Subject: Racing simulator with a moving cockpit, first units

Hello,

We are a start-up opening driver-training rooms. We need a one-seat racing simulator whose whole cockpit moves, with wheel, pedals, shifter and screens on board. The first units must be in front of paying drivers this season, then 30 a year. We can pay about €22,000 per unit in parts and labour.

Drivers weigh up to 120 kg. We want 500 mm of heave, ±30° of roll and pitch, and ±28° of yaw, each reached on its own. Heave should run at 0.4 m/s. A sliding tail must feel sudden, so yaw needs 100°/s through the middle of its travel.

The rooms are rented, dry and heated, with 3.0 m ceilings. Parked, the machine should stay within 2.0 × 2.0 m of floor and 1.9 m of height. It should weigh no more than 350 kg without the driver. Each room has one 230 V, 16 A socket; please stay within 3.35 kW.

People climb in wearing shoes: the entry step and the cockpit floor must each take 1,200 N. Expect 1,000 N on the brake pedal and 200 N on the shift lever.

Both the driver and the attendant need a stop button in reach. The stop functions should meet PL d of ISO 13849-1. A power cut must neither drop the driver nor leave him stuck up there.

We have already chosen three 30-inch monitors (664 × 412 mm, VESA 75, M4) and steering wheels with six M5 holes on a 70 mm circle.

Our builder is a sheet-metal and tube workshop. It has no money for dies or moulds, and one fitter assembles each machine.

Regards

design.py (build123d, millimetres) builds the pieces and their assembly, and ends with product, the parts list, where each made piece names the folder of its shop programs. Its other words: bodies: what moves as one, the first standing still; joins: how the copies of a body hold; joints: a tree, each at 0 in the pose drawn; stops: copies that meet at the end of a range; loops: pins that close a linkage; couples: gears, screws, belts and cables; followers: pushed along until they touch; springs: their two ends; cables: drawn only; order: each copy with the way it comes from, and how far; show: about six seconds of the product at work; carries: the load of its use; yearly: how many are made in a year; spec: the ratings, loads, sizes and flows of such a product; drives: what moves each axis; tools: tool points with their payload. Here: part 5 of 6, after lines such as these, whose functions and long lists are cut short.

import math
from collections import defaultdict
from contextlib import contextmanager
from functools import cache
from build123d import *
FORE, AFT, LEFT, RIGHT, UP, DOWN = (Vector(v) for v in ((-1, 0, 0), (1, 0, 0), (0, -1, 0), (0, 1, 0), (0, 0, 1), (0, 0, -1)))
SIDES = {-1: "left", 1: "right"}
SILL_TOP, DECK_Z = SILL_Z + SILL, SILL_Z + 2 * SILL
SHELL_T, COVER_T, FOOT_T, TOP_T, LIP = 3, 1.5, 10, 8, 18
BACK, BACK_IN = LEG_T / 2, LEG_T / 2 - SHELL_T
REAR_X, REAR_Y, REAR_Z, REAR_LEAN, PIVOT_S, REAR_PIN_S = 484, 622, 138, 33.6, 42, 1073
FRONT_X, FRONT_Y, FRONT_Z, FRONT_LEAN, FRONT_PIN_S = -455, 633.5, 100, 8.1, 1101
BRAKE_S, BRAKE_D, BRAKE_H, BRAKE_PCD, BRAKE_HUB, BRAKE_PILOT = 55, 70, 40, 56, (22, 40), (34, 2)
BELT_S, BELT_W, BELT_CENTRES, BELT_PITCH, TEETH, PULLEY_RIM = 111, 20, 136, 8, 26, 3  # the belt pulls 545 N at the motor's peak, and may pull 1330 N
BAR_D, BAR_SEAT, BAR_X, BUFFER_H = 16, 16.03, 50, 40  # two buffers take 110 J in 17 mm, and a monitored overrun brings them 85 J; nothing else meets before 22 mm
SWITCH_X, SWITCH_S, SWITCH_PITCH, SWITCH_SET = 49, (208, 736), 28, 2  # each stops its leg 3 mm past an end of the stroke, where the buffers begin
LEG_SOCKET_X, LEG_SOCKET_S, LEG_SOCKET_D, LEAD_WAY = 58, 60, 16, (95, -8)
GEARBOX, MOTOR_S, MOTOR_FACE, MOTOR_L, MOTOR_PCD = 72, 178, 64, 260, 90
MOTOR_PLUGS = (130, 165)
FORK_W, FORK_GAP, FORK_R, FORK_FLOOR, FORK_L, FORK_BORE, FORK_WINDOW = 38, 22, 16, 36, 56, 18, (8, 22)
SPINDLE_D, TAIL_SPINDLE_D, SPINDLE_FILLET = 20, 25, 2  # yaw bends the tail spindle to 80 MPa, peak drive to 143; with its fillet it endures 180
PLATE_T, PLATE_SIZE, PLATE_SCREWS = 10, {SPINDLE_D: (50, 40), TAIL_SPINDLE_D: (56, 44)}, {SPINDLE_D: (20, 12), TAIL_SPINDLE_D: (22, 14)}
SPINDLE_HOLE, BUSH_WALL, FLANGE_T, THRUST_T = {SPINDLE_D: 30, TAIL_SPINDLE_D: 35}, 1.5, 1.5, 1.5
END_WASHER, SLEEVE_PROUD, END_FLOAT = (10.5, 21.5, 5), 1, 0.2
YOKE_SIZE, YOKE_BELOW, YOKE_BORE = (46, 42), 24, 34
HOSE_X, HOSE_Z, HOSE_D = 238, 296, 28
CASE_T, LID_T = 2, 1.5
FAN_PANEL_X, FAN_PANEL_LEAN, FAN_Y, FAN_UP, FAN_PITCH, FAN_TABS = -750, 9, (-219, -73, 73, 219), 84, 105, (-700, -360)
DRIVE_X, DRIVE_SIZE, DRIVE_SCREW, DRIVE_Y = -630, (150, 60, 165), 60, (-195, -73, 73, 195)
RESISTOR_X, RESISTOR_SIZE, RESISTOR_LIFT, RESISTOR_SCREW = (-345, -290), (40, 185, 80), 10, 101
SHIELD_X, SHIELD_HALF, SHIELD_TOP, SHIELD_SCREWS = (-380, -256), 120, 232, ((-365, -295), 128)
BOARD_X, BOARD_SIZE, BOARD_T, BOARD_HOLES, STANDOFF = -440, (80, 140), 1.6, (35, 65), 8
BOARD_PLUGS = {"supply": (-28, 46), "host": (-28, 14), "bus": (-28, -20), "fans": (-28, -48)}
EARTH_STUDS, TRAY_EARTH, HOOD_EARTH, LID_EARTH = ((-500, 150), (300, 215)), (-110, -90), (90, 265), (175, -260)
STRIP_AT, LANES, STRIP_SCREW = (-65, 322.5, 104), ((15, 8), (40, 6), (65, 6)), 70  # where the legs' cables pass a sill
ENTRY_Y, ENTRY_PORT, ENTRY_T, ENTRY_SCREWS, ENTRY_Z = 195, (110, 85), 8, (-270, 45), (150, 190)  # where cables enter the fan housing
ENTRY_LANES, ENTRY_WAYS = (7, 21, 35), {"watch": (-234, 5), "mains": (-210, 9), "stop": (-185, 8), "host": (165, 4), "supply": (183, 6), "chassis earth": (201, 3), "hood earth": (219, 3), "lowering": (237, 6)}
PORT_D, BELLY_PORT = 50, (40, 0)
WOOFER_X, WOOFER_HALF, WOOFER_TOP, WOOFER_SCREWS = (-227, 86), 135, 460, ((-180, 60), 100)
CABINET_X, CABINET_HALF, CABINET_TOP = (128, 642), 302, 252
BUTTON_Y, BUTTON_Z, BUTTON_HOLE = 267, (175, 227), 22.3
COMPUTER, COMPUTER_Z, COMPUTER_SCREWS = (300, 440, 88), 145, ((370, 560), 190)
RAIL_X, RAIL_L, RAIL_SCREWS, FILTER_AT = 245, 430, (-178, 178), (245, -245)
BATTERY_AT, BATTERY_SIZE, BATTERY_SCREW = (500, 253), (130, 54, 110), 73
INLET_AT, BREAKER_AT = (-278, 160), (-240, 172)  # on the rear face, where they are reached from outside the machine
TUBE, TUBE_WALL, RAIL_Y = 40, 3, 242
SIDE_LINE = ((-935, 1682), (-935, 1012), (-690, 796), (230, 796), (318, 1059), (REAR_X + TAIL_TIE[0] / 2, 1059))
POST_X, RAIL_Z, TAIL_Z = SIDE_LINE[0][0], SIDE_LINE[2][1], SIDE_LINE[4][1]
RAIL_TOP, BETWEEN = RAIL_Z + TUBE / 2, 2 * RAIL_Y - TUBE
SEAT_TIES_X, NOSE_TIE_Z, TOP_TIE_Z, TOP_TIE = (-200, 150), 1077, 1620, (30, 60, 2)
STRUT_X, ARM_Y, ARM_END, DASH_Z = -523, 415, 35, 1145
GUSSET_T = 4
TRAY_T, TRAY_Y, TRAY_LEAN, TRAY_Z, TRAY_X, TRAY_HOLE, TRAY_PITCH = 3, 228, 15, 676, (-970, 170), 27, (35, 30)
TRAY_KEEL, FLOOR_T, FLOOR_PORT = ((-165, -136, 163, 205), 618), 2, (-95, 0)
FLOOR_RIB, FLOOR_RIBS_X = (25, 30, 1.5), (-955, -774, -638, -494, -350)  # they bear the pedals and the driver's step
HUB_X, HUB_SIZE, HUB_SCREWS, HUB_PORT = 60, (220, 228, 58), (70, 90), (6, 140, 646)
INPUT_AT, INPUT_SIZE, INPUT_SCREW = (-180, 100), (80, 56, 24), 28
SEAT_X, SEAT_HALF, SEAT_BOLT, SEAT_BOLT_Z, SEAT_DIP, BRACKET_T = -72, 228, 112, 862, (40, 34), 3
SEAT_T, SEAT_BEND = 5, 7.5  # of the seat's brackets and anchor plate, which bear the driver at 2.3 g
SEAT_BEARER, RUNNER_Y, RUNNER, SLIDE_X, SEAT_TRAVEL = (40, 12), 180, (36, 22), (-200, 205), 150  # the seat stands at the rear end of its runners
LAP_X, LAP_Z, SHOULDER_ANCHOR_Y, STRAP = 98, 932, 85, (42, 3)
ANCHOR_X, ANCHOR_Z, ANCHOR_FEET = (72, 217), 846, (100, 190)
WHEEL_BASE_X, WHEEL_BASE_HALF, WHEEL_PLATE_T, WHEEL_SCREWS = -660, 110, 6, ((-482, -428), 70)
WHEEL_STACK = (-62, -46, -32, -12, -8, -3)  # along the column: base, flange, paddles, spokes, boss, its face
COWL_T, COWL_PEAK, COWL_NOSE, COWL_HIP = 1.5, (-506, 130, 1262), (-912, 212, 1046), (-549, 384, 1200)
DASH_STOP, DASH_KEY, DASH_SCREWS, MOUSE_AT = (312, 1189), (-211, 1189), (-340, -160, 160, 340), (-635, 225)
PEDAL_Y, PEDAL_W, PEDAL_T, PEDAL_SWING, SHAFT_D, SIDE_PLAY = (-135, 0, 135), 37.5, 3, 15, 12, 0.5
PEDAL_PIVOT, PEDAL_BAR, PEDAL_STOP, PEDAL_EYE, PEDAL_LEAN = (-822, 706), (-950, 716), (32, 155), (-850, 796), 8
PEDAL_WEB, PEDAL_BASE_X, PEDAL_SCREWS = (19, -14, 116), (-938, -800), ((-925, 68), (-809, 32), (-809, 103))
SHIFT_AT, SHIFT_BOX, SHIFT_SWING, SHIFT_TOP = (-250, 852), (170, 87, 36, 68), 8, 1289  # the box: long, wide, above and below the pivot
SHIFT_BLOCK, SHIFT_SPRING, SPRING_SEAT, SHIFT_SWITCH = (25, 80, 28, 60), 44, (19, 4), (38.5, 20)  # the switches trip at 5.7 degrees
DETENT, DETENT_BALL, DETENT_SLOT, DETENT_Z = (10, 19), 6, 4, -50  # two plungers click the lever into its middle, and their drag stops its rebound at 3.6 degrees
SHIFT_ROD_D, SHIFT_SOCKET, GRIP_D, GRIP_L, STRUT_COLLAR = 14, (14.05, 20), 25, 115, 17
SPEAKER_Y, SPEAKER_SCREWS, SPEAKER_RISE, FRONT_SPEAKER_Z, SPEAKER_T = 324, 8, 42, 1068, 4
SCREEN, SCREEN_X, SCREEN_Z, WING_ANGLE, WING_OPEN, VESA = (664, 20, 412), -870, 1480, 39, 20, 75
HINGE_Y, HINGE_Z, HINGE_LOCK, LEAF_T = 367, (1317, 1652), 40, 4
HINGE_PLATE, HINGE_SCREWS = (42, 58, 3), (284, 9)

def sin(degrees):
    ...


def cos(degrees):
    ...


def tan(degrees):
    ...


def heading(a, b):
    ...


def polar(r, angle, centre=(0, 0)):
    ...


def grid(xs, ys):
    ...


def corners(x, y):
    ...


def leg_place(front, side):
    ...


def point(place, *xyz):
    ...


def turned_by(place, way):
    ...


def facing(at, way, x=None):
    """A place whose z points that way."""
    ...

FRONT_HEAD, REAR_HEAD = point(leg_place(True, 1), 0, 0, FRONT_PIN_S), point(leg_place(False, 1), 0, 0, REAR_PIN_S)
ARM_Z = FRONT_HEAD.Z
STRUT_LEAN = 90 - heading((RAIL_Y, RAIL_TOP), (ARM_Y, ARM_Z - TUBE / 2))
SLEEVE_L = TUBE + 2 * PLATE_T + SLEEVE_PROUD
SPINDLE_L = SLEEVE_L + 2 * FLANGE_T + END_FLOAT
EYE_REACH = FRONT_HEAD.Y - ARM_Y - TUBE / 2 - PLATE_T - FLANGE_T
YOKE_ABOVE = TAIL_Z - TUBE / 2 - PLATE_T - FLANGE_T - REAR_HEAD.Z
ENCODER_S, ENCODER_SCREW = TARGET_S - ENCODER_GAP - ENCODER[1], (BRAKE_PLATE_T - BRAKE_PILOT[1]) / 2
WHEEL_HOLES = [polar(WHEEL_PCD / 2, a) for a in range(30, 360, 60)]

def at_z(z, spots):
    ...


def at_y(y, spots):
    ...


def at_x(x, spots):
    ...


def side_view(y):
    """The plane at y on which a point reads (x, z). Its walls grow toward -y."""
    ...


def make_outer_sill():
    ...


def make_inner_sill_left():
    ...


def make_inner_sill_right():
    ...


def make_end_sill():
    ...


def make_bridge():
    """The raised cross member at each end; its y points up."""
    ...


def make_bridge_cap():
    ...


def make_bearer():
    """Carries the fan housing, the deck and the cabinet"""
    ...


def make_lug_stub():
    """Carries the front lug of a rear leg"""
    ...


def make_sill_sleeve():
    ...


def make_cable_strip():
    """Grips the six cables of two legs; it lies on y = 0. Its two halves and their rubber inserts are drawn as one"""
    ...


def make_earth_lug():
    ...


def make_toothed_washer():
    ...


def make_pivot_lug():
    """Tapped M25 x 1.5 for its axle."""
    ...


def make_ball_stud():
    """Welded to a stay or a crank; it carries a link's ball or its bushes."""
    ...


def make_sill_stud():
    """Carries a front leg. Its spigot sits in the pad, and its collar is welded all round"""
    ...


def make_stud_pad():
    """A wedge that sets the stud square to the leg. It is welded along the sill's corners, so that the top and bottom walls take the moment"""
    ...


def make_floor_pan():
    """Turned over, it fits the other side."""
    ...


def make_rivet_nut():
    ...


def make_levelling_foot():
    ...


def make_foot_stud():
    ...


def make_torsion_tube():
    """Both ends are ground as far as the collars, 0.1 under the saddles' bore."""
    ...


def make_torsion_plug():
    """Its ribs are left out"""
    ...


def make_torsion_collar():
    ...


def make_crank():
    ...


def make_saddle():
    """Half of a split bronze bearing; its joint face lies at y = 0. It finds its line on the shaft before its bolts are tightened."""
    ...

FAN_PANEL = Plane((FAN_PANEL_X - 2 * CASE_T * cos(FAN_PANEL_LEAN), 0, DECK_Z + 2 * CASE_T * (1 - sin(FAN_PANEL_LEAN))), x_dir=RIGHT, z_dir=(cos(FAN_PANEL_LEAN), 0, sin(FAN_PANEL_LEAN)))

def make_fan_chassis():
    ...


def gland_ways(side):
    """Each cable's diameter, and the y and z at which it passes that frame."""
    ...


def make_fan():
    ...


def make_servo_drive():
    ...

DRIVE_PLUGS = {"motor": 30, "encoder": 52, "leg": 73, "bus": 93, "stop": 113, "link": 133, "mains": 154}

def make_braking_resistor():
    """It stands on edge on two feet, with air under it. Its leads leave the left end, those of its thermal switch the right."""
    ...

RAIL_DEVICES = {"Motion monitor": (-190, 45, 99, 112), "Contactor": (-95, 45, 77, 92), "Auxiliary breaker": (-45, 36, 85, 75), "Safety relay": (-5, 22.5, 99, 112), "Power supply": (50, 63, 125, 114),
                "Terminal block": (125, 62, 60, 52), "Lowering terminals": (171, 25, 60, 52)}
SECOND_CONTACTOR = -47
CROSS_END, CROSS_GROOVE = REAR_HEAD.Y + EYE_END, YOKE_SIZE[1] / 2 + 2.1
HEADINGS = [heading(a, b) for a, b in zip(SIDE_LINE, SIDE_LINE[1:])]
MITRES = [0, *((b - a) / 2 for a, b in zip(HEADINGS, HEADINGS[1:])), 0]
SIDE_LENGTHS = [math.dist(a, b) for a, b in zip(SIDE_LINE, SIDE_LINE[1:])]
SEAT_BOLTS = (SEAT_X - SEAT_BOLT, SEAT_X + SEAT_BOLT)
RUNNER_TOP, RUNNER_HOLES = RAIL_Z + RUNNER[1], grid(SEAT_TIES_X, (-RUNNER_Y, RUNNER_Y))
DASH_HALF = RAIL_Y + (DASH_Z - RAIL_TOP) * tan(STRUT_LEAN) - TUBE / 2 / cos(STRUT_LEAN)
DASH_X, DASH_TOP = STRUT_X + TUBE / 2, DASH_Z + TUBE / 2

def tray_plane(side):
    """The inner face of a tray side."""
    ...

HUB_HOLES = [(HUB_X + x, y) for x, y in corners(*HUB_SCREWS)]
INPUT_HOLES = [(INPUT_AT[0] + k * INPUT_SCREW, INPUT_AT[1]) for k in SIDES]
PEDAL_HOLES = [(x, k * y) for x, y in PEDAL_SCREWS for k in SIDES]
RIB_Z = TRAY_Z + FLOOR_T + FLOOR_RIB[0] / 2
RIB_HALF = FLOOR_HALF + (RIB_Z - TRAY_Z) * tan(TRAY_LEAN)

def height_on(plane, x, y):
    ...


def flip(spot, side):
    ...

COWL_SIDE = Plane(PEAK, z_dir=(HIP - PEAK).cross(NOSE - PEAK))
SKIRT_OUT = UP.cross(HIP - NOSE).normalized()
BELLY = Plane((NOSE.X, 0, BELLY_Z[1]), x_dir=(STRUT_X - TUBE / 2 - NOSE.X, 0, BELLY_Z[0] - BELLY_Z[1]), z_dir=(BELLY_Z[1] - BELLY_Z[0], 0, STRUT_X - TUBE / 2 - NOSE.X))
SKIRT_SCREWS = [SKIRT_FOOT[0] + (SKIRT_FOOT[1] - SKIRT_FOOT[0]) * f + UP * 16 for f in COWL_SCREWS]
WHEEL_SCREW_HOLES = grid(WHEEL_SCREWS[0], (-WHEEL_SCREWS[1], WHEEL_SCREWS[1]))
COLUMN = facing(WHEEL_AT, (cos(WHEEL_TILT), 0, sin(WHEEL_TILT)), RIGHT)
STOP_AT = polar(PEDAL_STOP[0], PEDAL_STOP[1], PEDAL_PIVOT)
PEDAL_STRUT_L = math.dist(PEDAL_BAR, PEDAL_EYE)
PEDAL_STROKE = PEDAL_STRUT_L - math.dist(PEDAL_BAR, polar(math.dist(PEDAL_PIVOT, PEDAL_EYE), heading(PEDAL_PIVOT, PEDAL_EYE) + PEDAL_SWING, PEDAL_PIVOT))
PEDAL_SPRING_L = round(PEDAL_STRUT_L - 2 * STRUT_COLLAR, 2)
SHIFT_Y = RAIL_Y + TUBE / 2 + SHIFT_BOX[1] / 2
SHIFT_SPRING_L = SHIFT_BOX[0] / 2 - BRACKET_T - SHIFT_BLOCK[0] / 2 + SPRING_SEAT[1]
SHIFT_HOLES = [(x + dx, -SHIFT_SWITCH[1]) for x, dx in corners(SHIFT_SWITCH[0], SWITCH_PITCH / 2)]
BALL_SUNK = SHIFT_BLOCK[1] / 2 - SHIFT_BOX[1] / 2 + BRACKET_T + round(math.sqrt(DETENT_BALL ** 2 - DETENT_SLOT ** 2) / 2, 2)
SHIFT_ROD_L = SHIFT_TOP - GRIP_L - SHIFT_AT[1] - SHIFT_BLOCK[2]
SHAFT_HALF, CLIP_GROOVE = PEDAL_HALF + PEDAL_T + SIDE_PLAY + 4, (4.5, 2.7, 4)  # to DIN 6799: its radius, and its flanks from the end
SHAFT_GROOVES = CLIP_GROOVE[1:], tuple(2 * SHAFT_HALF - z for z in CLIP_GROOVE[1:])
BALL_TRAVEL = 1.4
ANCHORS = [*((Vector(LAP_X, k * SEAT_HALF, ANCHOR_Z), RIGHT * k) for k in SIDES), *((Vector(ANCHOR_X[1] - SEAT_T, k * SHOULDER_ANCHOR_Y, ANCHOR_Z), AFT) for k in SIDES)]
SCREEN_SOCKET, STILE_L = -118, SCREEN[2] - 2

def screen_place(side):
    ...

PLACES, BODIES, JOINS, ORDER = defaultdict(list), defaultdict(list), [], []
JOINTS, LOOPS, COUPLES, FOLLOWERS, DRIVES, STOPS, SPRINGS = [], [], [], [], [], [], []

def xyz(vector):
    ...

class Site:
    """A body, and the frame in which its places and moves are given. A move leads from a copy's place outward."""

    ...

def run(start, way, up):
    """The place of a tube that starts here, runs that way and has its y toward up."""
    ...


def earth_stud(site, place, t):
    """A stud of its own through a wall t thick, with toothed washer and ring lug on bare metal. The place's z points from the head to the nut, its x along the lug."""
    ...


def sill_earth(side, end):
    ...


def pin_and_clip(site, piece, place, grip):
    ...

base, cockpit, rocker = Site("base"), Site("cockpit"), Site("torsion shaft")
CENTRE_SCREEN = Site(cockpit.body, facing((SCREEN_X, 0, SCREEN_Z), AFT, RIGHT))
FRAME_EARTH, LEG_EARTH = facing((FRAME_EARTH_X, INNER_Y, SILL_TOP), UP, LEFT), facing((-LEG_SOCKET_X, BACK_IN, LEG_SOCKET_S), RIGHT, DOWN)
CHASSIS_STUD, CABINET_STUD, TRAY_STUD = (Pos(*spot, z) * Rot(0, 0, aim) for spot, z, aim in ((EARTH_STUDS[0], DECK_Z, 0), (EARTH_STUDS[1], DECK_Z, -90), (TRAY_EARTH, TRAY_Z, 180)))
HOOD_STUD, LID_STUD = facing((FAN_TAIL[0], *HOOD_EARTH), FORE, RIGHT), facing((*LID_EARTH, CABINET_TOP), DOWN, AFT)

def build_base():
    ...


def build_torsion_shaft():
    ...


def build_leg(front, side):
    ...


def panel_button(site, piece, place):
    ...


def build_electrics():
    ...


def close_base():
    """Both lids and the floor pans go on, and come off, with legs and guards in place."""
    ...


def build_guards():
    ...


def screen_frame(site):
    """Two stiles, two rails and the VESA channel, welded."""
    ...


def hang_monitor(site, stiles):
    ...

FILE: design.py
def weld_cockpit():
    across = lambda x, z: run((x, -BETWEEN / 2, z), RIGHT, FORE)
    tubes, rails, sheets = {}, [], []
    for side, word in SIDES.items():
        out, plane = RIGHT * side * 60, side_view(side * RAIL_Y).location
        place = lambda k: plane * Pos(*SIDE_LINE[k]) * Rot(0, 0, HEADINGS[k])
        with cockpit.group(word + " cockpit side", *([out] if side > 0 else [])):
            t = tubes[side] = {"rail": cockpit.fit("Rail", place(2))}
            for key, piece, k, to in (("diagonal", "Diagonal", 1, "rail"), ("post", "Post", 0, "diagonal"), ("upright", "Upright", 3, "rail"), ("tail", "Tail arm", 4, "upright")):
                t[key] = cockpit.fit(piece, place(k), out, weld=t[to])
            t["strut"] = cockpit.fit("Strut", run((STRUT_X, side * RAIL_Y, RAIL_TOP), (0, side * sin(STRUT_LEAN), cos(STRUT_LEAN)), (0, -side * cos(STRUT_LEAN), sin(STRUT_LEAN))), UP * 60, weld=t["rail"])
            t["arm"] = cockpit.fit("Head arm", run((STRUT_X - TUBE / 2, side * ARM_Y, ARM_Z), AFT, UP), UP * 60, weld=t["strut"])
            knee = polar(TUBE / 2 / cos(MITRES[4]), HEADINGS[3] / 2 - 90, SIDE_LINE[4])
            cockpit.fit("Tail gusset", plane * Pos(*knee, -GUSSET_T / 2), out, weld=t["upright"] + t["tail"])
            cockpit.fit("Nose gusset", plane * Pos(*polar(TUBE / 2 / cos(MITRES[1]), 180 + MITRES[1], SIDE_LINE[1]), -GUSSET_T / 2), out, weld=t["post"] + t["diagonal"])
            t["stubs"] = cockpit.fit("Hinge stub", [run((POST_X, side * (RAIL_Y + TUBE / 2), z), RIGHT * side, FORE) for z in HINGE_Z], out, weld=t["post"])
            for stub, z in zip(t["stubs"], HINGE_Z):
                cockpit.fit("Tube sleeve", [run((POST_X, side * (HINGE_Y - y), z - TUBE / 2), UP, AFT) for y in (HINGE_LOCK, 0)], UP * 60, weld=[stub])
            sheets += cockpit.fit("Tray side", tray_plane(side).offset(-TRAY_T * (side > 0)), DOWN * 40, weld=t["rail"])
        if side < 0:
            ties = [(cockpit.fit(piece, place_, RIGHT * 60, weld=t[to]), to) for piece, place_, to in (
                *(("Seat bearer", across(x, RAIL_Z - SEAT_BEARER[1] / 2), "rail") for x in SEAT_TIES_X), ("Tail tie", across(REAR_X, TAIL_Z), "tail"),
                ("Top tie", across(POST_X - 5, TOP_TIE_Z), "post"), ("Dash tube", run((STRUT_X, -DASH_HALF, DASH_Z), RIGHT, UP), "strut"))]
    JOINS.extend([tie[0], tubes[1][to][0], "weld"] for tie, to in ties)
    both = lambda key: tubes[-1][key] + tubes[1][key]
    floor = cockpit.fit("Tray floor", Pos(0, 0, TRAY_Z), UP * 10, FORE * 1200, weld=sheets)
    cockpit.fit("Floor rib", [run((x, -RIB_HALF, RIB_Z), RIGHT, UP) for x in FLOOR_RIBS_X], UP * 60, weld=floor)
    belly = cockpit.fit("Belly panel", Location(), UP * 200, AFT * 60, UP * 600, weld=both("diagonal") + ties[4][0])
    cockpit.fit("Tie", across(POST_X, NOSE_TIE_Z), FORE * 80, weld=both("post"))
    cockpit.fit("Wheel plate", Pos(0, 0, DASH_TOP), UP * 60, weld=ties[4][0])
    plate = cockpit.fit("Shifter plate", Pos(SHIFT_AT[0], 0, SHIFT_AT[1]) * side_view(RAIL_Y + TUBE / 2 + BRACKET_T).location, RIGHT * 60, weld=tubes[1]["rail"])
    box = cockpit.fit("Shifter box", Pos(SHIFT_AT[0], SHIFT_Y, SHIFT_AT[1]), RIGHT * 60, weld=plate)
    with CENTRE_SCREEN.group("centre screen frame", UP * 100):
        stiles = screen_frame(CENTRE_SCREEN)
    JOINS.extend([stile, post, "weld"] for stile, post in zip(stiles, both("post")))
    cockpit.fit("Grommet", Pos(*FLOOR_PORT, TRAY_Z), DOWN * 20, snap=floor)
    cockpit.fit("Grommet", BELLY.location * Pos(BELLY_PORT), BELLY.z_dir * -20, snap=belly)
    cockpit.rivet_nuts(4, AFT, [(DASH_X, y, DASH_Z) for y in DASH_SCREWS], ties[4][0])
    for side, t in tubes.items():
        out = Vector(flip(SKIRT_OUT, side))
        cockpit.rivet_nuts(4, out, [Vector(flip(p, side)) - out * COWL_T for p in SKIRT_SCREWS], belly)
        for key, (x, z) in zip(("post", "tail"), SPEAKER_FEET):
            cockpit.rivet_nuts(5, RIGHT * side, [(x + dx, side * (RAIL_Y + TUBE / 2), z + dz) for dx, dz in corners(SPEAKER_SCREWS, SPEAKER_SCREWS)], t[key])
        for stub, z in zip(t["stubs"], HINGE_Z):
            seat = facing((POST_X - TUBE / 2, side * HINGE_SCREWS[0], z), FORE, RIGHT)
            cockpit.rivet_nuts(5, FORE, [point(seat, 0, k * HINGE_SCREWS[1], 0) for k in SIDES], [stub])
            cockpit.fit("Hinge plate", seat, FORE * 40)
            cockpit.screw("Button screw M5x10", FORE, [point(seat, 0, k * HINGE_SCREWS[1], HINGE_PLATE[2]) for k in SIDES])
    earth_stud(cockpit, TRAY_STUD, FLOOR_T)
    return tubes, stiles, (plate, box)


def spindle_bearing(spindle_, piece, d, place, shoulder):
    """A flanged and bushed sleeve, screwed into a tube, and the spindle that runs in it; place has its z along the spindle."""
    t, up, low, word = PLATE_T, turned_by(place, UP), shoulder + FLANGE_T, "Tail" if d == TAIL_SPINDLE_D else "Spindle"
    sleeve = cockpit.fit(word + " sleeve", place * Pos(0, 0, low), up * -60)
    cockpit.fit(word + " plate", place * Pos(0, 0, low + t + TUBE), up * 40)
    for z, way in ((low, 1), (low + SLEEVE_L, -1)):
        cockpit.fit(f"Flanged bush {d}", place * Pos(0, 0, z) * Rot(90 - 90 * way, 0, 0), up * -20 * way, press=sleeve)
    cockpit.screw("Cap screw M5x60", up, [point(place, *p, low + 2 * t + TUBE) for p in corners(*PLATE_SCREWS[d])])
    shaft = spindle_.fit(piece, place * Rot(0, 0, 90 * (piece == "Tail yoke")), up * -100)
    spindle_.fit(word + " washer", place * Pos(0, 0, shoulder + SPINDLE_L), up * 30)
    spindle_.fit("Button screw M10x20", place * Pos(0, 0, shoulder + SPINDLE_L + END_WASHER[2]), up * 30)
    return shaft


def build_heads():
    eyes = {side: Site(f"{word} eye shaft") for side, word in SIDES.items()}
    for side, eye_ in eyes.items():
        head = flip(FRONT_HEAD, side)
        shaft = spindle_bearing(eye_, "Eye shaft", SPINDLE_D, facing(head, LEFT * side, AFT), EYE_REACH)
        eye_.fit("Bush 12", facing(Vector(head) + FORE * 7.5, AFT), FORE * 30, press=shaft)
    yoke, cross, tail = Site("tail yoke"), Site("tail cross"), Vector(REAR_X, 0, REAR_HEAD.Z)
    block_ = spindle_bearing(yoke, "Tail yoke", TAIL_SPINDLE_D, facing(tail, UP, RIGHT), YOKE_ABOVE)
    for k in SIDES:
        yoke.fit("Flanged bush 30", facing(tail + RIGHT * k * YOKE_SIZE[1] / 2, LEFT * k), RIGHT * k * 30, press=block_)
    bar = cross.fit("Tail cross", facing(tail, RIGHT, AFT), RIGHT * 120)
    for k in SIDES:
        cross.fit("Circlip", facing(tail + RIGHT * k * (CROSS_GROOVE + 0.05), RIGHT * k), RIGHT * k * 60, snap=bar)
        cross.fit("Bush 12", facing(tail + RIGHT * k * REAR_HEAD.Y + FORE * 7.5, AFT), AFT * 40, press=bar)
    return eyes, yoke, cross


def build_pedals():
    pedals, levers = [Site(word + " pedal") for word in ("clutch", "brake", "throttle")], []
    along = (PEDAL_EYE[0] - PEDAL_BAR[0], 0, PEDAL_EYE[1] - PEDAL_BAR[1])

    def shaft(spot):
        place = facing((spot[0], -SHAFT_HALF, spot[1]), RIGHT, DOWN)
        bar = cockpit.fit("Pedal shaft", place, RIGHT * 340)
        cockpit.fit("E-clip", [place * Pos(0, 0, min(flanks) + 0.1) * Rot(0, 0, 180) for flanks in SHAFT_GROOVES], UP * 25, snap=bar)
        return bar

    with cockpit.group("pedal box", UP * 60, FORE * 300):
        floor = cockpit.fit("Pedal base", Location())
        webs = [y + k * (PEDAL_W / 2 + SIDE_PLAY + PEDAL_T / 2) for y in PEDAL_Y for k in SIDES][1:-1]
        cockpit.fit("Pedal web", [Pos(0, y + PEDAL_T / 2, 0) for y in webs], UP * 60, weld=floor)
        for pedal, y in zip(pedals, PEDAL_Y):
            place = Pos(PEDAL_PIVOT[0], y, PEDAL_PIVOT[1]) * Rot(0, -PEDAL_LEAN, 0)
            with pedal.group(pedal.body, UP * 80):
                pad = pedal.fit("Pedal", place * facing((PEDAL_WEB[0], 0, 0), AFT, RIGHT))
                levers += pedal.fit("Pedal cheek", [place * side_view(face).location for face in (PEDAL_W / 2, PEDAL_T - PEDAL_W / 2)], FORE * 30, weld=pad)[:1]
        shaft(PEDAL_PIVOT)
        stop = shaft(STOP_AT)
        for pedal, lever, y in zip(pedals, levers, PEDAL_Y):
            name, foot = pedal.body, (PEDAL_BAR[0], y, PEDAL_BAR[1])
            barrel, plunger = (Site(f"{name} {part}", facing(foot, along, RIGHT)) for part in ("barrel", "plunger"))
            with cockpit.group(name + " strut", FORE * 80):
                barrel.fit("Strut barrel", Location())
                spring = barrel.fit("Pedal spring" if y else "Brake spring", Pos(0, 0, STRUT_COLLAR), UP * 100)
                plunger.fit("Strut rod", Location(), UP * 90)
            pin_and_clip(Site(plunger.body), "Head pin", facing((PEDAL_EYE[0], y - PEDAL_W / 2, PEDAL_EYE[1]), RIGHT, UP), FORK_W)
            pedal.joint(name, "hinge", cockpit, (PEDAL_PIVOT[0], y, PEDAL_PIVOT[1]), LEFT, range=[0, PEDAL_SWING])
            barrel.joint(name + " barrel", "hinge", cockpit, (0, 0, 0), AFT)
            plunger.joint(name + " plunger", "slide", barrel, (0, 0, PEDAL_STRUT_L / 2), DOWN, range=[0, round(PEDAL_STROKE, 2)])
            plunger.loop(pedal, (0, 0, PEDAL_STRUT_L), AFT)
            STOPS.extend({"joint": name, "at": end, "between": [lever, stop[0]]} for end in (0, PEDAL_SWING))
            SPRINGS.append({"copy": spring[0], "from": [barrel.body, barrel.at(0, 0, STRUT_COLLAR)], "to": [plunger.body, barrel.at(0, 0, STRUT_COLLAR + PEDAL_SPRING_L)]})
        shaft(PEDAL_BAR)
    cockpit.screw("Button screw M5x12", UP, at_z(TRAY_Z + FLOOR_T + PEDAL_T, PEDAL_HOLES), UP * 100)
    cockpit.screw("Lock nut M5", DOWN, at_z(TRAY_Z, PEDAL_HOLES))


def build_shifter(plate, box):
    frame = Pos(SHIFT_AT[0], SHIFT_Y, SHIFT_AT[1])
    fixed, lever, (long, wide, *_), above = Site(cockpit.body, frame), Site("shift lever", frame), SHIFT_BOX, SHIFT_BLOCK[2]
    fixed.fit("Shift switch", [facing((k * SHIFT_SWITCH[0], BRACKET_T - wide / 2, -SHIFT_SWITCH[1]), RIGHT, UP) for k in SIDES], DOWN * 80)
    fixed.screw("Button screw M5x10", LEFT, at_y(-wide / 2, SHIFT_HOLES))
    for k in SIDES:
        fixed.screw("Button screw M6x10", AFT * k, [(k * long / 2, 0, -SHIFT_SPRING)], AFT * k * 30)
        fixed.screw("Nut M6", FORE * k, [(k * (long / 2 - BRACKET_T), 0, -SHIFT_SPRING)], FORE * k * 15, DOWN * 50)
    with lever.group("shifter block", DOWN * 110):
        block_ = lever.fit("Shifter block", Location())
        for (k, word), wall_ in zip(SIDES.items(), (plate, box)):
            ball, mouth = Site(word + " detent", frame), facing((0, k * SHIFT_BLOCK[1] / 2, DETENT_Z), RIGHT * k)
            plunger = lever.put(lever.add("Detent plunger", mouth) + ball.add("Detent ball", mouth * Pos(0, 0, -BALL_SUNK)), RIGHT * k * 30)
            ball.joint(ball.body, "slide", lever, mouth.position, LEFT * k, range=[0, BALL_TRAVEL])
            FOLLOWERS.append({"joint": ball.body, "between": plunger[1:] + wall_, "toward": -1})
    pin_and_clip(fixed, "Shifter pin", facing((0, wide / 2, 0), LEFT, UP), wide + SIDE_PLAY)
    rod = lever.fit("Shifter rod", Pos(0, 0, above), UP * 40, glue=block_)  # retaining compound
    lever.fit("Shifter sleeve", Pos(0, 0, SHIFT_BOX[2] + 3), UP * 320, press=rod)
    lever.fit("Shifter grip", Pos(0, 0, above + SHIFT_ROD_L), UP * 40)
    for k in SIDES:
        seat = (k * (long / 2 - BRACKET_T), 0, -SHIFT_SPRING)
        spring = fixed.fit("Shifter spring", facing(seat, FORE * k), DOWN * 50)
        SPRINGS.append({"copy": spring[0], "from": [fixed.body, fixed.at(seat)], "to": [lever.body, fixed.at(Vector(seat) + FORE * k * SHIFT_SPRING_L)]})
    lever.joint("shift", "hinge", cockpit, (0, 0, 0), RIGHT, range=[-SHIFT_SWING, SHIFT_SWING])
    STOPS.extend({"joint": "shift", "at": k * SHIFT_SWING, "between": rod + box} for k in SIDES)


def build_dashboard():
    wheel = Site("wheel", COLUMN)
    with cockpit.group("dash panel", AFT * 220):
        cockpit.fit("Dash panel", Plane.YZ.offset(DASH_X))
        for piece, spot in (("Dash stop button", DASH_STOP), ("Key switch", DASH_KEY)):
            panel_button(cockpit, piece, facing((DASH_X + CASE_T, *spot), AFT, RIGHT))
    cockpit.screw("Button screw M4x10", AFT, at_x(DASH_X + CASE_T, [(y, DASH_Z) for y in DASH_SCREWS]))
    motor = cockpit.put(cockpit.add("Wheel base") + wheel.add("Wheel shaft"), UP * 200)
    cockpit.screw("Button screw M6x16", DOWN, at_z(DASH_TOP, WHEEL_SCREW_HOLES))
    cowl = cockpit.fit("Cowl", Location(), UP * 100, AFT * 40, UP * 800)
    for k in SIDES:
        cockpit.screw("Button screw M4x10", flip(SKIRT_OUT, k), [flip(p, k) for p in SKIRT_SCREWS], Vector(flip(SKIRT_OUT, k)) * 20)
    up = COWL_SIDE.z_dir * math.copysign(1, COWL_SIDE.z_dir.Z)
    pad = facing(height_on(COWL_SIDE, *MOUSE_AT), up, RIGHT.cross(up))
    with cockpit.group("mouse", up * 50):
        cockpit.fit("Mouse magnet", pad, up * -20, glue=cockpit.fit("Mouse", pad), magnet=cowl)
    for piece, z in (("Paddles", 0), ("Steering wheel", 0), ("Wheel boss", WHEEL_STACK[4])):
        wheel.fit(piece, Pos(0, 0, z), UP * 60)
    wheel.screw("Button screw M5x40", UP, at_z(WHEEL_STACK[5], WHEEL_HOLES))
    wheel.joint("steering", "hinge", cockpit, (0, 0, WHEEL_STACK[0]), UP, range=[-540, 540])
    DRIVES.append({"joint": "steering", "by": motor, "rated": 6, "peak": 9, "speed": 1200})


def build_seat():
    """Seat and harness are built up on the runners, and go in as one."""
    seat, runners = Site("seat"), [Pos(0, k * RUNNER_Y, RAIL_Z) for k in SIDES]
    with cockpit.group("seat", UP * 900):
        rails, slides = cockpit.add("Seat runner", *runners), seat.add("Seat slide", *runners)
        seat.put(rails + slides + seat.add("Runner handle", Pos(0, 0, RAIL_Z)))
        seat.fit("Seat bracket", [Pos(SEAT_X, k * SEAT_HALF, RUNNER_TOP) * Rot(0, 0, 90 - 90 * k) for k in SIDES], UP * 40)
        with seat.group("anchor plate", UP * 40):
            plate = seat.fit("Anchor plate", Location())
            for spot, way in ANCHORS:
                seat.fit("Weld nut M8", facing(spot, -way), way * -20, weld=plate)
        seat.screw("Button screw M8x16", UP, at_z(RUNNER_TOP + SEAT_T, grid(SEAT_BOLTS + ANCHOR_FEET, (-RUNNER_Y, RUNNER_Y))))
        seat.put(seat.add("Seat shell") + seat.add("Seat padding") + seat.add("Head roll"), UP * 100)
        for k in SIDES:
            seat.screw("Button screw M8x16", RIGHT * k, [(x, k * (SEAT_HALF + SEAT_T), SEAT_BOLT_Z) for x in SEAT_BOLTS])
        seat.lay("Harness", Location(), "threaded")
        for spot, way in ANCHORS:
            for piece, above in (("Washer M8", 0), ("Button screw M8x20", 1.6)):
                seat.screw(piece, way, [spot + way * (SEAT_T + STRAP[1] + above)])
    cockpit.screw("Button screw M8x20", DOWN, at_z(RAIL_Z - SEAT_BEARER[1], RUNNER_HOLES), DOWN * 135)
    seat.joint("seat", "slide", cockpit, (0, 0, RUNNER_TOP), FORE, range=[0, SEAT_TRAVEL], holds_by=[slides[0], rails[0]])


def build_wing(side):
    wing, name = Site(SIDES[side] + " wing", screen_place(side)), SIDES[side] + " wing"
    hinge, tops = Site(wing.body), [z + TUBE / 2 for z in HINGE_Z]
    with cockpit.group(name, RIGHT * side * 150):
        stiles = screen_frame(wing)
        leaves = hinge.fit("Hinge leaf", [Pos(POST_X, side * HINGE_Y, z + LEAF_T * (side < 0)) * Rot(90 - 90 * side, 0, 0) for z in tops], FORE * 60, weld=[stiles[side < 0]])
        hang_monitor(wing, stiles)
    spots = [(POST_X, side * (HINGE_Y - y), z) for z in tops for y in (HINGE_LOCK, 0)]
    washers = cockpit.screw("Washer M8", UP, [(x, y, z + LEAF_T) for x, y, z in spots])
    screws = cockpit.screw("Cap screw M8x60", UP, [(x, y, z + LEAF_T + 1.6) for x, y, z in spots])
    cockpit.screw("Lock nut M8", DOWN, [(x, y, z - TUBE) for x, y, z in spots], DOWN * 20)
    hinge.joint(name, "hinge", cockpit, (POST_X, side * HINGE_Y, SCREEN_Z), UP * side, range=[0, WING_OPEN], holds_by=[washers[0], leaves[0]])
    STOPS.extend({"joint": name, "at": end, "between": [leaves[0], screws[0]]} for end in (0, WING_OPEN))


SPEAKER_FEET = (POST_X, FRONT_SPEAKER_Z), (REAR_X, TAIL_Z)
SPEAKERS = [(Vector(x, side * SPEAKER_Y, z + SPEAKER_RISE), aim * side) for side in SIDES for (x, z), aim in zip(SPEAKER_FEET, (-20, -155))]


def build_speakers():
    for seat, aim in SPEAKERS:
        side = math.copysign(1, seat.Y)
        bracket = Pos(seat.X, side * (RAIL_Y + TUBE / 2), seat.Z - SPEAKER_RISE) * Rot(0, 0, 90 - 90 * side)
        cockpit.fit("Speaker bracket", bracket, RIGHT * side * 100)
        cockpit.screw("Button screw M5x16", RIGHT * side, [point(bracket, x, SPEAKER_T, z) for x, z in corners(SPEAKER_SCREWS, SPEAKER_SCREWS)], RIGHT * side * 100)
        cockpit.fit("Speaker", Pos(seat) * Rot(0, 0, aim), RIGHT * side * 100)
        cockpit.screw("Button screw M6x12", DOWN, [seat + DOWN * SPEAKER_T], DOWN * 30)


def build_cockpit(forks):
    with cockpit.group("cockpit", UP * 800):
        tubes, stiles, shifter = weld_cockpit()
        for side, t in tubes.items():
            y = side * RAIL_Y
            ends = [(t["post"], (POST_X, y, SIDE_LINE[0][1]), UP), (t["tail"], (SIDE_LINE[-1][0], y, TAIL_Z), AFT), (t["arm"], (STRUT_X - TUBE / 2, side * ARM_Y, ARM_Z), FORE),
                    (t["arm"], (FRONT_X + ARM_END, side * ARM_Y, ARM_Z), AFT), *(([stub], (POST_X, side * (HINGE_Y + TUBE / 2), z), RIGHT * side) for stub, z in zip(t["stubs"], HINGE_Z))]
            for tube_, spot, way in ends:
                cockpit.fit("Tube plug", facing(spot, way, way.cross(RIGHT if way.Y == 0 else UP)), way * 20, press=tube_)
        build_dashboard()
        eyes, yoke, cross = build_heads()
        cockpit.fit("Cockpit hub", Pos(HUB_X, 0, TRAY_Z), DOWN * 80)
        cockpit.screw("Button screw M5x10", UP, at_z(TRAY_Z + FLOOR_T, HUB_HOLES))
        cockpit.fit("Input box", Pos(*INPUT_AT, TRAY_Z + FLOOR_T), UP * 40)
        cockpit.screw("Button screw M4x10", DOWN, at_z(TRAY_Z, INPUT_HOLES))
        build_pedals()
        build_shifter(*shifter)
        build_seat()
        hang_monitor(CENTRE_SCREEN, stiles)
        for side in SIDES:
            build_wing(side)
        build_speakers()
    for (front, side), fork in forks.items():
        pin_and_clip(Site(fork.body), "Head pin", facing(Vector(flip(FRONT_HEAD if front else REAR_HEAD, side)) + AFT * FORK_W / 2, FORE, RIGHT * side), FORK_W)
    tail = (REAR_X, 0, REAR_HEAD.Z)
    cross.joint("tail roll", "hinge", forks[False, -1], flip(REAR_HEAD, -1), AFT)
    cross.loop(forks[False, 1], REAR_HEAD, AFT)
    yoke.joint("tail pitch", "hinge", cross, tail, RIGHT)
    cockpit.joint("tail yaw", "hinge", yoke, tail, UP)
    for side, eye_ in eyes.items():
        eye_.joint(SIDES[side] + " eye", "hinge", cockpit, flip(FRONT_HEAD, side), RIGHT)
        for end in (FORE, AFT):  # the pin bears at both ends of its bush
            eye_.loop(forks[True, side], Vector(flip(FRONT_HEAD, side)) + end * 6, AFT)


def build():
    build_base()
    build_torsion_shaft()
    build_electrics()
    forks = {(front, side): build_leg(front, side) for front in (False, True) for side in SIDES}
    build_guards()
    close_base()
    build_cockpit(forks)


build()


# Supply rails
#   230 V 16 A: inlet and two-pole switch and breaker on the cabinet's rear face, then the filter. The plug can be locked off.
#   230 V 6 A, 4.6 A drawn: auxiliary breaker and terminal block; from there the 24 V supply, computer, subwoofer and, through the hose, the screens.
#   230 V switched, 10 A drawn: two contactors in series, then from drive to drive, and through the hose to the wheel base's supply in the cockpit hub.
#     Each drive gives its motor 5.5 A, 17 A at peak. Their DC links are joined, and carry the peaks.
#     Two braking resistors in parallel, 40 ohm and 800 W, take what the legs give back: 423 W in unbroken full heave, 320 W in unbroken yaw.
#     The motors never give their 1 kW together: full heave, 4 kN at 0.43 m/s, draws 2.1 kW, and the board slows all targets to keep the machine within 3.35 kW.
#   24 V 10 A: safety relay, contactor coils, the battery module, and the board, which feeds four fans (2 A fuse).
#   24 V buffered, 1.3 Ah, 10 A fuse: from the battery module to the drives' control supply (4 x 0.4 A), the motion monitor (0.2 A) and the lowering button. It shuts off 10 minutes after the mains; the button wakes it.
#   24 V switched, 3.3 A: from the safety relay along the drives' stop plugs to their brake outputs (0.83 A each).
#   Cockpit hub: 230 V and video to three screens, 24 V to the wheel base (10 A), USB to wheel base and input box, and the subwoofer's amplifier to four speakers.
#   Input box: 5 V from its USB lead to three pedal sensors and two shift switches, which it reads.
# Each leg: motor and encoder cables to its drive; brake, screw encoder and both limit switches through the leg's socket to the same drive.
# Brakes: a drive opens its own brake only once its motor holds the load. Its output clamps the coil at 50 V, so that the brake closes in 20 ms.
#   It trips, and closes the brake, on any alarm, when the bus falls silent, and when screw and motor part (a jumped or broken belt).
#   A limit switch is no alarm: it stops its leg and bars only that direction, so the leg can be driven back.
# Datum: each motor's encoder counts whole turns without power (a stroke is 40 of its 4096), so no leg needs homing. Its zero is taught at the lower limit switch, once and after a belt change.
# Envelope: the board scales the legs' targets back to ENVELOPE, and slows them toward the ends by END_SPEED and SLOWING. The motion monitor, which doesn't depend on board or computer,
#   reads both encoders of each leg from the drives' safe telegrams, and opens the stop circuit within 10 ms past ENVELOPE_TRIP or that speed. After a trip it allows only 50 mm/s, inward.
#   A runaway in yaw then reaches the buffers at 560 mm/s at most: 165 J against the two pairs' 220 J. At the envelope it ends by an excursion of 615.
# Lowering: with the mains gone or an alarm standing, the left green button, while it is held, feeds the four brakes from the battery (3.3 A), past safety relay and drives,
#   through both contactors' break contacts and one diode terminal a leg. The drives' relays short the motors, so the cockpit sinks at 20 mm/s and is down in a minute.
#   The motion monitor cuts this supply over 50 mm/s; a leg whose belt has broken is left braked by opening its terminal.
# Earth: inlet to terminal block; from there to studs of their own in cabinet, fan housing, both lids, base and cockpit tray; a strap from the base to each leg; the motors through their cables.
# Signals: computer to board by RS-232, board to drives by RS-485, at whose far end the motion monitor listens; the board reads the safety relay's state.
# Stop: both stop buttons, the enable switch and the motion monitor lie in the safety relay's two channels, the drives' alarm contacts and both resistors' thermal switches in one of them.
#   It takes away both channels of safe torque off and the brakes' supply, and drops both contactors, so the legs and the wheel lose their torque and the brakes close.
#   The right green button resets it only if both mirror contacts are closed.

CABLES = []


def cable(d, *route, finish="black rubber"):
    """A cable round the corners of its route. A site in the route gives the body and frame of the points after it."""
    site, spots = base, []
    for stop in route:
        if isinstance(stop, Site):
            site = stop
        else:
            spots.append((site.body, point(site.frame, Vector(stop))))
    runs = [b[1] - a[1] for a, b in zip(spots, spots[1:])]
    room = [leg.length * (0.98 if k in (0, len(runs) - 1) else 0.49) for k, leg in enumerate(runs)]
    through = [(*spots[0], runs[0])]
    for k, (body, corner) in enumerate(spots[1:-1]):
        before, after = runs[k].normalized(), runs[k + 1].normalized()
        lead = min(max(7 * d, 30) * tan(before.get_angle(after) / 2) + d, room[k], room[k + 1])
        through += [(body, corner - before * lead, before), (body, corner + after * lead, after)]
    through.append((*spots[-1], runs[-1]))
    CABLES.append({"d": d, "finish": finish, "through": [[body, [round(v, 1) for v in spot], xyz(way.normalized())] for body, spot, way in through]})


FLOOR_Z, BOARD_TOP, PLUG_X = DECK_Z + CASE_T, DECK_Z + STANDOFF + BOARD_T + 10, DRIVE_X + DRIVE_SIZE[0] / 2 + 12
EARTH = "#8fb31d plastic"


def to_lug(stud, t, lead=50):
    return [point(stud, r, 0, t + 4.2) for r in (lead, 22)]


def to_board(plug, z):
    x, y = BOARD_PLUGS[plug]
    return (BOARD_X + x, y, z), (BOARD_X + x, y, BOARD_TOP)


def to_drive(k, plug, aside=0, lead=50):
    z = FLOOR_Z + DRIVE_PLUGS[plug]
    return (PLUG_X + lead, DRIVE_Y[k] + aside, z), (PLUG_X, DRIVE_Y[k] + aside, z)


def through_entry(way):
    return [(x, ENTRY_WAYS[way][0], ENTRY_Z[1]) for x in (-170, -320)]

def wire_leg(front, side):
    name, hand = f"{'front' if front else 'rear'} {SIDES[side]}", -side if front else side
    leg, drive, tip = Site(name + " leg", leg_place(front, side)), (1 + side) * 3 // 2 if front else (3 + side) // 2, BELT_CENTRES + 66
    lanes = [(ENTRY_Y + aside, STRIP_AT[0] - x) if front else (ENTRY_Y - aside, STRIP_AT[0] + x) for aside, (x, _) in zip(ENTRY_LANES, LANES)]
    under_guard = [[flip(p, side) for p in ((x, STRIP_AT[1] + 22.5, STRIP_AT[2]), (x, STRIP_AT[1] - 22.5, STRIP_AT[2]), (x, y, ENTRY_Z[0]), (-310, y, ENTRY_Z[0]))] for y, x in lanes]
    for plug, d, along, lane in zip(("motor", "encoder"), (8, 6), MOTOR_PLUGS, under_guard):
        x = hand * (MOTOR_FACE + along)
        slack = [(x, tip + 45, MOTOR_S), (x, tip + 30, MOTOR_S - 70), base, flip((lane[0][0], 460 - 5 * d, 75), side)] if front else \
                [(x, tip + 40, MOTOR_S), (x + hand * 90, tip + 20, MOTOR_S - 60), base, flip((lane[0][0], 510 - 14 * d, 70), side)]
        cable(d, leg, (x, tip, MOTOR_S), *slack, *lane, (-400, lane[-1][1], 150 + (plug == "encoder") * 30), *to_drive(drive, plug))
    lane = under_guard[2]
    cable(6, leg, (LEG_SOCKET_X, BACK + 18, LEG_SOCKET_S), (LEG_SOCKET_X, BACK + 55, LEG_SOCKET_S), (hand * 120, BACK + 60, LEG_SOCKET_S), base, flip((lane[0][0] - 60 if front else 150, 540, 60), side),
          flip((lane[0][0], 400, 90), side), *lane, (-410, lane[-1][1], FLOOR_Z + DRIVE_PLUGS["leg"]), *to_drive(drive, "leg"))
    end = -1 if front else 1
    cable(4, leg, *reversed(to_lug(LEG_EARTH, SHELL_T, 42)), (-LEG_SOCKET_X, BACK + 50, 18), base, (end * 390, side * 500, 48), (end * 200, side * 400, 48), *to_lug(sill_earth(side, end), 0, 90), finish=EARTH)
    inside, (x, y), pin = BACK - 14, LEAD_WAY, LEG_SOCKET_X + 3
    cable(3, leg, (pin - 6, inside, LEG_SOCKET_S), (pin - 6, 0, LEG_SOCKET_S), (pin - 6, 0, LEG_SOCKET_S + 24), (BRAKE_D / 2, 0, LEG_SOCKET_S + 24))
    cable(3, leg, (pin - 2, inside, LEG_SOCKET_S - 1), (pin - 2, -27, LEG_SOCKET_S - 1), (pin - 2, -27, ENCODER_S - 14), (0, -12, ENCODER_S - 14), (0, 0, ENCODER_S - 14), (0, 0, ENCODER_S))
    for k, s, way in ((-1, SWITCH_S[0], 1), (1, SWITCH_S[1], -1)):
        start, up, switch = LEG_SOCKET_S + 3 - 2 * k, x + 2 * k, (SWITCH_X, BACK_IN - 6)
        cable(3, leg, (pin, inside, start), (pin, 15, start), (up, 15, start), (up, y, start + 30), (up, y, s + way * 55), (BAR_X + 25, BACK_IN - 6, s + way * 50), (*switch, s + way * 45), (*switch, s + way * 20))


def terminal(piece, face, aside=0, z=None):
    """A terminal of a rail device: on its fore (-1) or aft (1) shoulder, or in that face at the height z."""
    y, _, depth, height = RAIL_DEVICES[piece]
    return Vector(RAIL_X + face * (depth / 2 - (z is None) * 5), y + aside, z or FLOOR_Z + height - 20)


def jumper(d, a, b, z, **more):
    cable(d, a, (a.X, a.Y, z), (b.X, b.Y, z), b, **more)


def through_gland(way):
    _, y, z = (gland_ways(-1) | gland_ways(1))[way]
    return [(CABINET_X[0] + x, y, z) for x in (36, -44)]


def wire_cabinet():
    top, computer, button = FLOOR_Z + 45, CABINET_X[1] - CASE_T - COMPUTER[0], CABINET_X[1] - 46
    inlet = lambda dy, dz: [(CABINET_X[1] - x, INLET_AT[0] + dy, INLET_AT[1] + dz) for x in (26, 75)]
    breaker = lambda dz: [(CABINET_X[1] - x, BREAKER_AT[0], BREAKER_AT[1] + dz) for x in (34, 75)]
    filtered = lambda end, dy, z: [(FILTER_AT[0] + end * 40, FILTER_AT[1] + dy, height) for height in (top, z)]
    cable(6, *inlet(5, 0), *reversed(breaker(-12)))
    cable(3, *inlet(-8, 0), (178, INLET_AT[0] - 8, 140), (178, -150, 134), (178, 125, 134), terminal("Terminal block", -1, 0, 134), finish=EARTH)
    cable(6, *breaker(12), *reversed(filtered(1, 0, 210)))
    jumper(6, Vector(filtered(-1, -8, top)[0]), terminal("Contactor", -1, SECOND_CONTACTOR), 232)
    jumper(6, terminal("Contactor", 1, SECOND_CONTACTOR + 8), terminal("Contactor", 1, -12), 225)
    cable(6, *filtered(-1, 10, 205), (178, -203, 205), (184, -140, 150), (160, -100, 150), (160, -45, 150), terminal("Auxiliary breaker", -1, 0, 150))
    cable(5, terminal("Contactor", -1, 12), (RAIL_X - 33.5, -83, 222), (170, -60, 238), (170, 95, 238), (220, 115, 215), terminal("Terminal block", -1, -10))
    cable(5, terminal("Auxiliary breaker", 1, 0, 150), (326, -45, 150), (326, 99, 140), terminal("Terminal block", 1, -26, 140))
    jumper(5, terminal("Terminal block", -1, -20), terminal("Power supply", -1), 242)
    cable(6, terminal("Terminal block", 1, -15, 152), (computer, 110, 152))
    jumper(4, terminal("Power supply", 1), terminal("Safety relay", 1, 5), 240)
    for aside, to, z in ((-3, 10, 236), (-8, SECOND_CONTACTOR - 10, 244)):
        jumper(4, terminal("Safety relay", 1, aside), terminal("Contactor", 1, to), z)
    cable(3, terminal("Terminal block", 1, 8, 138), (EARTH_STUDS[1][0], 133, 138), *to_lug(CABINET_STUD, CASE_T), finish=EARTH)
    cable(3, terminal("Terminal block", 1, 0), (RAIL_X + 25, 125, 200), (314, 100, 228), (314, -200, 228), (290, LID_EARTH[1], 240), *to_lug(LID_STUD, LID_T, 70), finish=EARTH)
    cable(3, terminal("Terminal block", -1, 17), (220, 142, 214), *through_gland("hood earth"), *through_entry("hood earth"), (-345, 205, 250), (-262, 185, 265), *to_lug(HOOD_STUD, LID_T, 55), finish=EARTH)
    cable(4, terminal("Terminal block", -1, 20, 140), (172, 145, 140), *through_gland("frame earth"), (50, 200, 110), *to_lug(FRAME_EARTH, 0, 80), finish=EARTH)
    beside = BATTERY_AT[1] + BATTERY_SIZE[1] / 2 + 8
    for z, x, at in zip(BUTTON_Z, (320, 330), (180, 205)):
        cable(4, (button, BUTTON_Y, z), (button - 18, BUTTON_Y, z), (button - 24, beside, z), (x, beside, z), (x, -5, at), terminal("Safety relay", 1, 0, at))
    battery = lambda dy, z, lead: [(BATTERY_AT[0] - BATTERY_SIZE[0] / 2 - out, BATTERY_AT[1] + dy, z) for out in (0, lead)]
    cable(5, *battery(18, 150, 100), (304, 200, 170), (304, 140, 195), (RAIL_X + 25, 140, 195), terminal("Terminal block", 1, 15))
    cable(5, (button, -BUTTON_Y, BUTTON_Z[1]), (520, -BUTTON_Y, BUTTON_Z[1]), (470, -240, 242), (400, -200, 242), (400, 235, 242), *reversed(battery(18, 230, 25)))
    cable(4, (button, -BUTTON_Y + 5, BUTTON_Z[1] - 5), (520, -BUTTON_Y + 5, BUTTON_Z[1] - 5), (325, -240, 200), (325, -180, 200), terminal("Motion monitor", 1, 10, 200))
    cable(4, terminal("Motion monitor", 1, 18, 190), (318, -172, 190), (318, -140, 190), terminal("Contactor", 1, SECOND_CONTACTOR, 190))
    cable(4, terminal("Contactor", 1, 15, 170), (334, -80, 170), (334, 171, 162), (RAIL_X + 55, 171, 150), terminal("Lowering terminals", 1, 0, 150))
    jumper(5, terminal("Motion monitor", -1, 10), terminal("Safety relay", -1, 5), 245)
    from_computer = lambda x, z: ((x, COMPUTER[1] / 2, z), (x, 250, z), (230, 250, z))
    to_hose = lambda x, dy, dz, z=112: ((x, 250, z + 18), (x, 300, z), (x, 350, z), (x + 30, 350, 200), (HOSE_X - 70, 360, HOSE_Z + dz), (HOSE_X + dy, 360, HOSE_Z + dz), (HOSE_X + dy, 306, HOSE_Z + dz))
    cable(9, terminal("Contactor", -1, 0, 181), (170, -95, 181), *through_gland("mains"), *through_entry("mains"), (-430, -215, 275), *to_drive(0, "mains", -6))
    cable(8, terminal("Safety relay", -1, -5, 188), (152, -10, 188), (152, -120, 205), (172, -165, 205), *through_gland("stop"), *through_entry("stop"), (-430, -190, 240), *to_drive(0, "stop", -6))
    cable(5, terminal("Motion monitor", -1, -15, 190), (178, -205, 190), *through_gland("watch"), *through_entry("watch"), (-420, -234, 220), *to_drive(0, "bus", -6))
    cable(3, terminal("Terminal block", -1, 24), (220, 149, 199), *through_gland("chassis earth"), *through_entry("chassis earth"), (-410, EARTH_STUDS[0][1], 172), *to_lug(CHASSIS_STUD, CASE_T), finish=EARTH)
    cable(6, terminal("Safety relay", -1, 0, 200), (164, -5, 200), *through_gland("supply"), *through_entry("supply"), (-410, 165, 225), *to_board("supply", 225))
    cable(6, terminal("Lowering terminals", -1), (220, 171, 192), (200, 265, 199), *through_gland("lowering"), *through_entry("lowering"), (-420, 237, 240), *to_drive(3, "stop", 6))
    cable(4, *from_computer(395, 215), *through_gland("host"), *through_entry("host"), (-395, 140, 238), *to_board("host", 238))
    cable(4, *from_computer(380, 205), *through_gland("sound"), (20, 175, 225), (20, WOOFER_HALF, 225))
    cable(5, terminal("Terminal block", -1, 10), (220, 135, 190), *through_gland("woofer mains"), (45, 175, 181), (45, WOOFER_HALF, 181))
    cable(5, (-15, WOOFER_HALF, 165), (-15, 205, 165), *to_hose(20, -5, -5, 124))
    cable(8, *from_computer(410, 183), *through_gland("hose video"), *to_hose(35, 5, 3))
    cable(8, terminal("Terminal block", 1, 18, 140), (310, 143, 140), (310, 229, 181), *through_gland("hose mains"), *to_hose(22.5, -5, 3))
    cable(3, terminal("Terminal block", -1, 28, 150), (185, 153, 150), (185, 205, 173), *through_gland("hose earth"), *to_hose(17, 0, 9), finish=EARTH)
    cable(4, terminal("Safety relay", -1, 0, 212), (172, -5, 212), (185, 225, 190), *through_gland("hose stop"), *to_hose(28.5, 0, -6))


def wire_fan_housing():
    for k in range(3):
        for plug, d, lead in (("mains", 9, 45), ("link", 6, 36), ("stop", 8, 40), ("bus", 5, 30)):
            cable(d, *reversed(to_drive(k, plug, 6, lead)), *to_drive(k + 1, plug, -6, lead))
    cable(5, *reversed(to_board("bus", 252)), *to_drive(3, "bus", 6, 70))
    for x, z in zip(RESISTOR_X, (180, 200)):
        end, lane = RESISTOR_SIZE[1] / 2, SHIELD_HALF - 10
        for d, k, drive_, plug, aside in ((5, -1, 0, "link", -6), (3, 1, 3, "stop", 0)):
            cable(d, (x, k * end, z), (x, k * lane, z), (SHIELD_X[0] - 25, k * lane, z), (-440, k * 150, z + 55), *to_drive(drive_, plug, aside, 56))
    for k, y in enumerate(FAN_Y):
        top, (x, plug) = FAN_PANEL.from_local_coords((y, FAN_UP + 60, 22)), BOARD_PLUGS["fans"]
        cable(3, top, top + FAN_PANEL.y_dir * 22, (-560, y / 2, 302), (BOARD_X + x, plug + 5 * k - 7.5, 302), (BOARD_X + x, plug + 5 * k - 7.5, BOARD_TOP))


def wire_cockpit():
    port, slots = Vector(HUB_PORT) + FORE * 14, iter(grid((-12, -4, 4, 12), (-12, -4, 4, 12)))
    cable(HOSE_D, (HOSE_X, 306, HOSE_Z), (HOSE_X, 120, HOSE_Z), (345, -105, 330), cockpit, (340, -60, 600), (250, *HUB_PORT[1:]), port)  # it hangs free between its two fittings
    CABLES.append({**CABLES[-1], "d": 3, "finish": EARTH})  # the cockpit's earth wire, inside the hose

    def from_hub(d, *route, **more):
        dx, dy = next(slots)
        x, z = FLOOR_PORT[0] + dx, HUB_PORT[2] - 8 + dx
        cable(d, cockpit, (HUB_X - HUB_SIZE[0] / 2, dy, z), (x, dy, z), (x, dy, 735 - dx), *route, **more)

    def from_input(way, aside=0):
        middle = Vector(*INPUT_AT, TRAY_Z + FLOOR_T + INPUT_SIZE[2] / 2) + way.cross(UP) * aside
        return [middle + way * (INPUT_SIZE[way.X == 0] / 2 + out) for out in (0, 25)]

    def to_nose(y, below):
        """Along the right rail's inner face, and up the diagonal's."""
        beside = lambda r: polar(below, HEADINGS[1] - 90, polar(r, HEADINGS[1], SIDE_LINE[1]))
        return (-225, y - 6, 768), (-300, y, RAIL_Z - below), *at_y(y, [beside(r) for r in (SIDE_LENGTHS[1], 130)])

    for k, side in enumerate((-1, 0, 1)):
        y, x = 222 + 6.5 * k, POST_X - TUBE / 2 - 7
        up = (*to_nose(218, 14 - 7 * k), (x + 60, 218, 968 + 6 * k), (x, 218, 980 + 6 * k), (x, y, 1100), (x, y, 1240))
        if side:
            wing = Site(SIDES[side] + " wing", screen_place(side))
            across = [(x - 4, 190, 1310), (x - 4, -200, 1295)] if side < 0 else [(x - 4, 262, 1350)]
            from_hub(6, *up, *across, (x - 8, side * 330, 1375), wing, (-side * 240, -105, -70), (-side * 120, -160, -70), (0, SCREEN_SOCKET, -90), (0, SCREEN_SOCKET, -SCREEN[1]))
        else:
            from_hub(6, *up, (x + 6, 170, 1296), (x + 6, 0, 1296), (x + 6, 0, SCREEN_Z + SCREEN_SOCKET), (SCREEN_X - SCREEN[1], 0, SCREEN_Z + SCREEN_SOCKET))
    for seat, _ in SPEAKERS:
        side, x = math.copysign(1, seat.Y), seat.X - 28
        if seat.X < 0:
            across = [(x + 4, 200, NOSE_TIE_Z), (x + 4, -200, NOSE_TIE_Z)] if side < 0 else []
            way = [*to_nose(212, 12 + 2 * side), (x + 60, 212, 968), (x, 212, 985), *across, (x - 2, side * 222, 1122), (x - 2, side * 262, 1122), (x, side * 276, seat.Z - 26)]
        else:
            way = [(140, side * 190, 760), (250, side * 216, 765), (332, side * 216, 1032), (x, side * 216, 1032), (x, side * 280, 1032)]
        from_hub(3, *way, (x, seat.Y, seat.Z - 26), (x, seat.Y, seat.Z))
    hole = BELLY.from_local_coords(BELLY_PORT)
    for d, dy, end in ((6, 0, ((-620, 0, 1130), (-620, 0, DASH_TOP + WHEEL_PLATE_T))), (4, 7, ((-620, DASH_STOP[0] - 20, 1150), (-580, *DASH_STOP), (DASH_X - 44, *DASH_STOP))),
                       (4, -7, ((-620, DASH_KEY[0], 1160), (-580, *DASH_KEY), (DASH_X - 44, *DASH_KEY)))):
        from_hub(d, *to_nose(211, dy - 6), (hole.X + dy, 185, 995), (hole.X + dy, dy, 995), (hole.X + dy, dy, hole.Z + 26), *end)
    for word, y, k in zip(("clutch", "brake", "throttle"), PEDAL_Y, (1, 1, -1)):
        rise = heading(PEDAL_BAR, PEDAL_EYE)
        over, collar = (polar(r, rise + 90, polar(STRUT_COLLAR - 1.5, rise, PEDAL_BAR)) for r in (28 if y else 33, 10))
        lane = k * (-185 if y else -190)
        cable(3, cockpit, *from_input(FORE, y / 9), (-280, lane, 705), (-900, lane, 705), *at_y(lane, [over]), Site(word + " pedal barrel"), *at_y(y, [over, collar]))
    for k in SIDES:
        x, y = SHIFT_AT[0] + k * SHIFT_SWITCH[0], SHIFT_Y - SHIFT_BOX[1] / 2 + BRACKET_T + 6
        cable(3, cockpit, *from_input(RIGHT, 8 * k), (-115 + 3 * k, 185, 745), (-115 + 3 * k, y, 745), (x, y, 745), (x, y, SHIFT_AT[1] - SHIFT_SWITCH[1] - 9))
    from_hub(4, (-100, 70, 720), *reversed(from_input(AFT)))
    from_hub(3, (-160, -30, 723), (-180, TRAY_EARTH[1], 700), *to_lug(TRAY_STUD, FLOOR_T), finish=EARTH)


for front_leg, leg_side in grid((False, True), SIDES):
    wire_leg(front_leg, leg_side)
wire_cabinet()
wire_fan_housing()
wire_cockpit()

if __name__ == "__main__":
    assembly = Compound(children=[
        *[at * make_outer_sill() for at in PLACES["Outer sill"]],  # Outer sill
        *[at * make_end_sill() for at in PLACES["End sill"]],  # End sill
        *[at * make_inner_sill_right() for at in PLACES["Inner sill right"]],  # Inner sill right
        *[at * make_sill_sleeve() for at in PLACES["Sill sleeve"]],  # Sill sleeve
        *[at * make_lug_stub() for at in PLACES["Lug stub"]],  # Lug stub
        *[at * make_pivot_lug() for at in PLACES["Pivot lug"]],  # Pivot lug
        *[at * make_stud_pad() for at in PLACES["Stud pad"]],  # Stud pad
        *[at * make_sill_stud() for at in PLACES["Sill stud"]],  # Sill stud
        *[at * make_ball_stud() for at in PLACES["Ball stud"]],  # Ball stud
        *[at * make_bridge() for at in PLACES["Bridge"]],  # Bridge
        *[at * make_inner_sill_left() for at in PLACES["Inner sill left"]],  # Inner sill left
        *[at * make_bearer() for at in PLACES["Bearer"]],  # Bearer
        *[at * make_bridge_cap() for at in PLACES["Bridge cap"]],  # Bridge cap
        *[at * make_toothed_washer() for at in PLACES["Toothed washer"]],  # Toothed washer
        *[at * make_earth_lug() for at in PLACES["Earth lug"]],  # Earth lug
        *[at * make_floor_pan() for at in PLACES["Floor pan"]],  # Floor pan
        *[at * make_cable_strip() for at in PLACES["Cable strip"]],  # Cable strip
        *[at * make_rivet_nut() for at in PLACES["Rivet nut"]],  # Rivet nut
        *[at * make_foot_stud() for at in PLACES["Foot stud"]],  # Foot stud
        *[at * make_levelling_foot() for at in PLACES["Levelling foot"]],  # Levelling foot
        *[at * make_saddle() for at in PLACES["Saddle"]],  # Saddle
        *[at * make_torsion_tube() for at in PLACES["Torsion tube"]],  # Torsion tube
        *[at * make_torsion_collar() for at in PLACES["Torsion collar"]],  # Torsion collar
        *[at * make_crank() for at in PLACES["Crank"]],  # Crank
        *[at * make_torsion_plug() for at in PLACES["Torsion plug"]],  # Torsion plug
        *[at * make_fan_chassis() for at in PLACES["Fan chassis"]],  # Fan chassis
        *[at * make_fan() for at in PLACES["Fan"]],  # Fan
        *[at * make_servo_drive() for at in PLACES["Servo drive"]],  # Servo drive
        *[at * make_braking_resistor() for at in PLACES["Braking resistor"]],  # Braking resistor
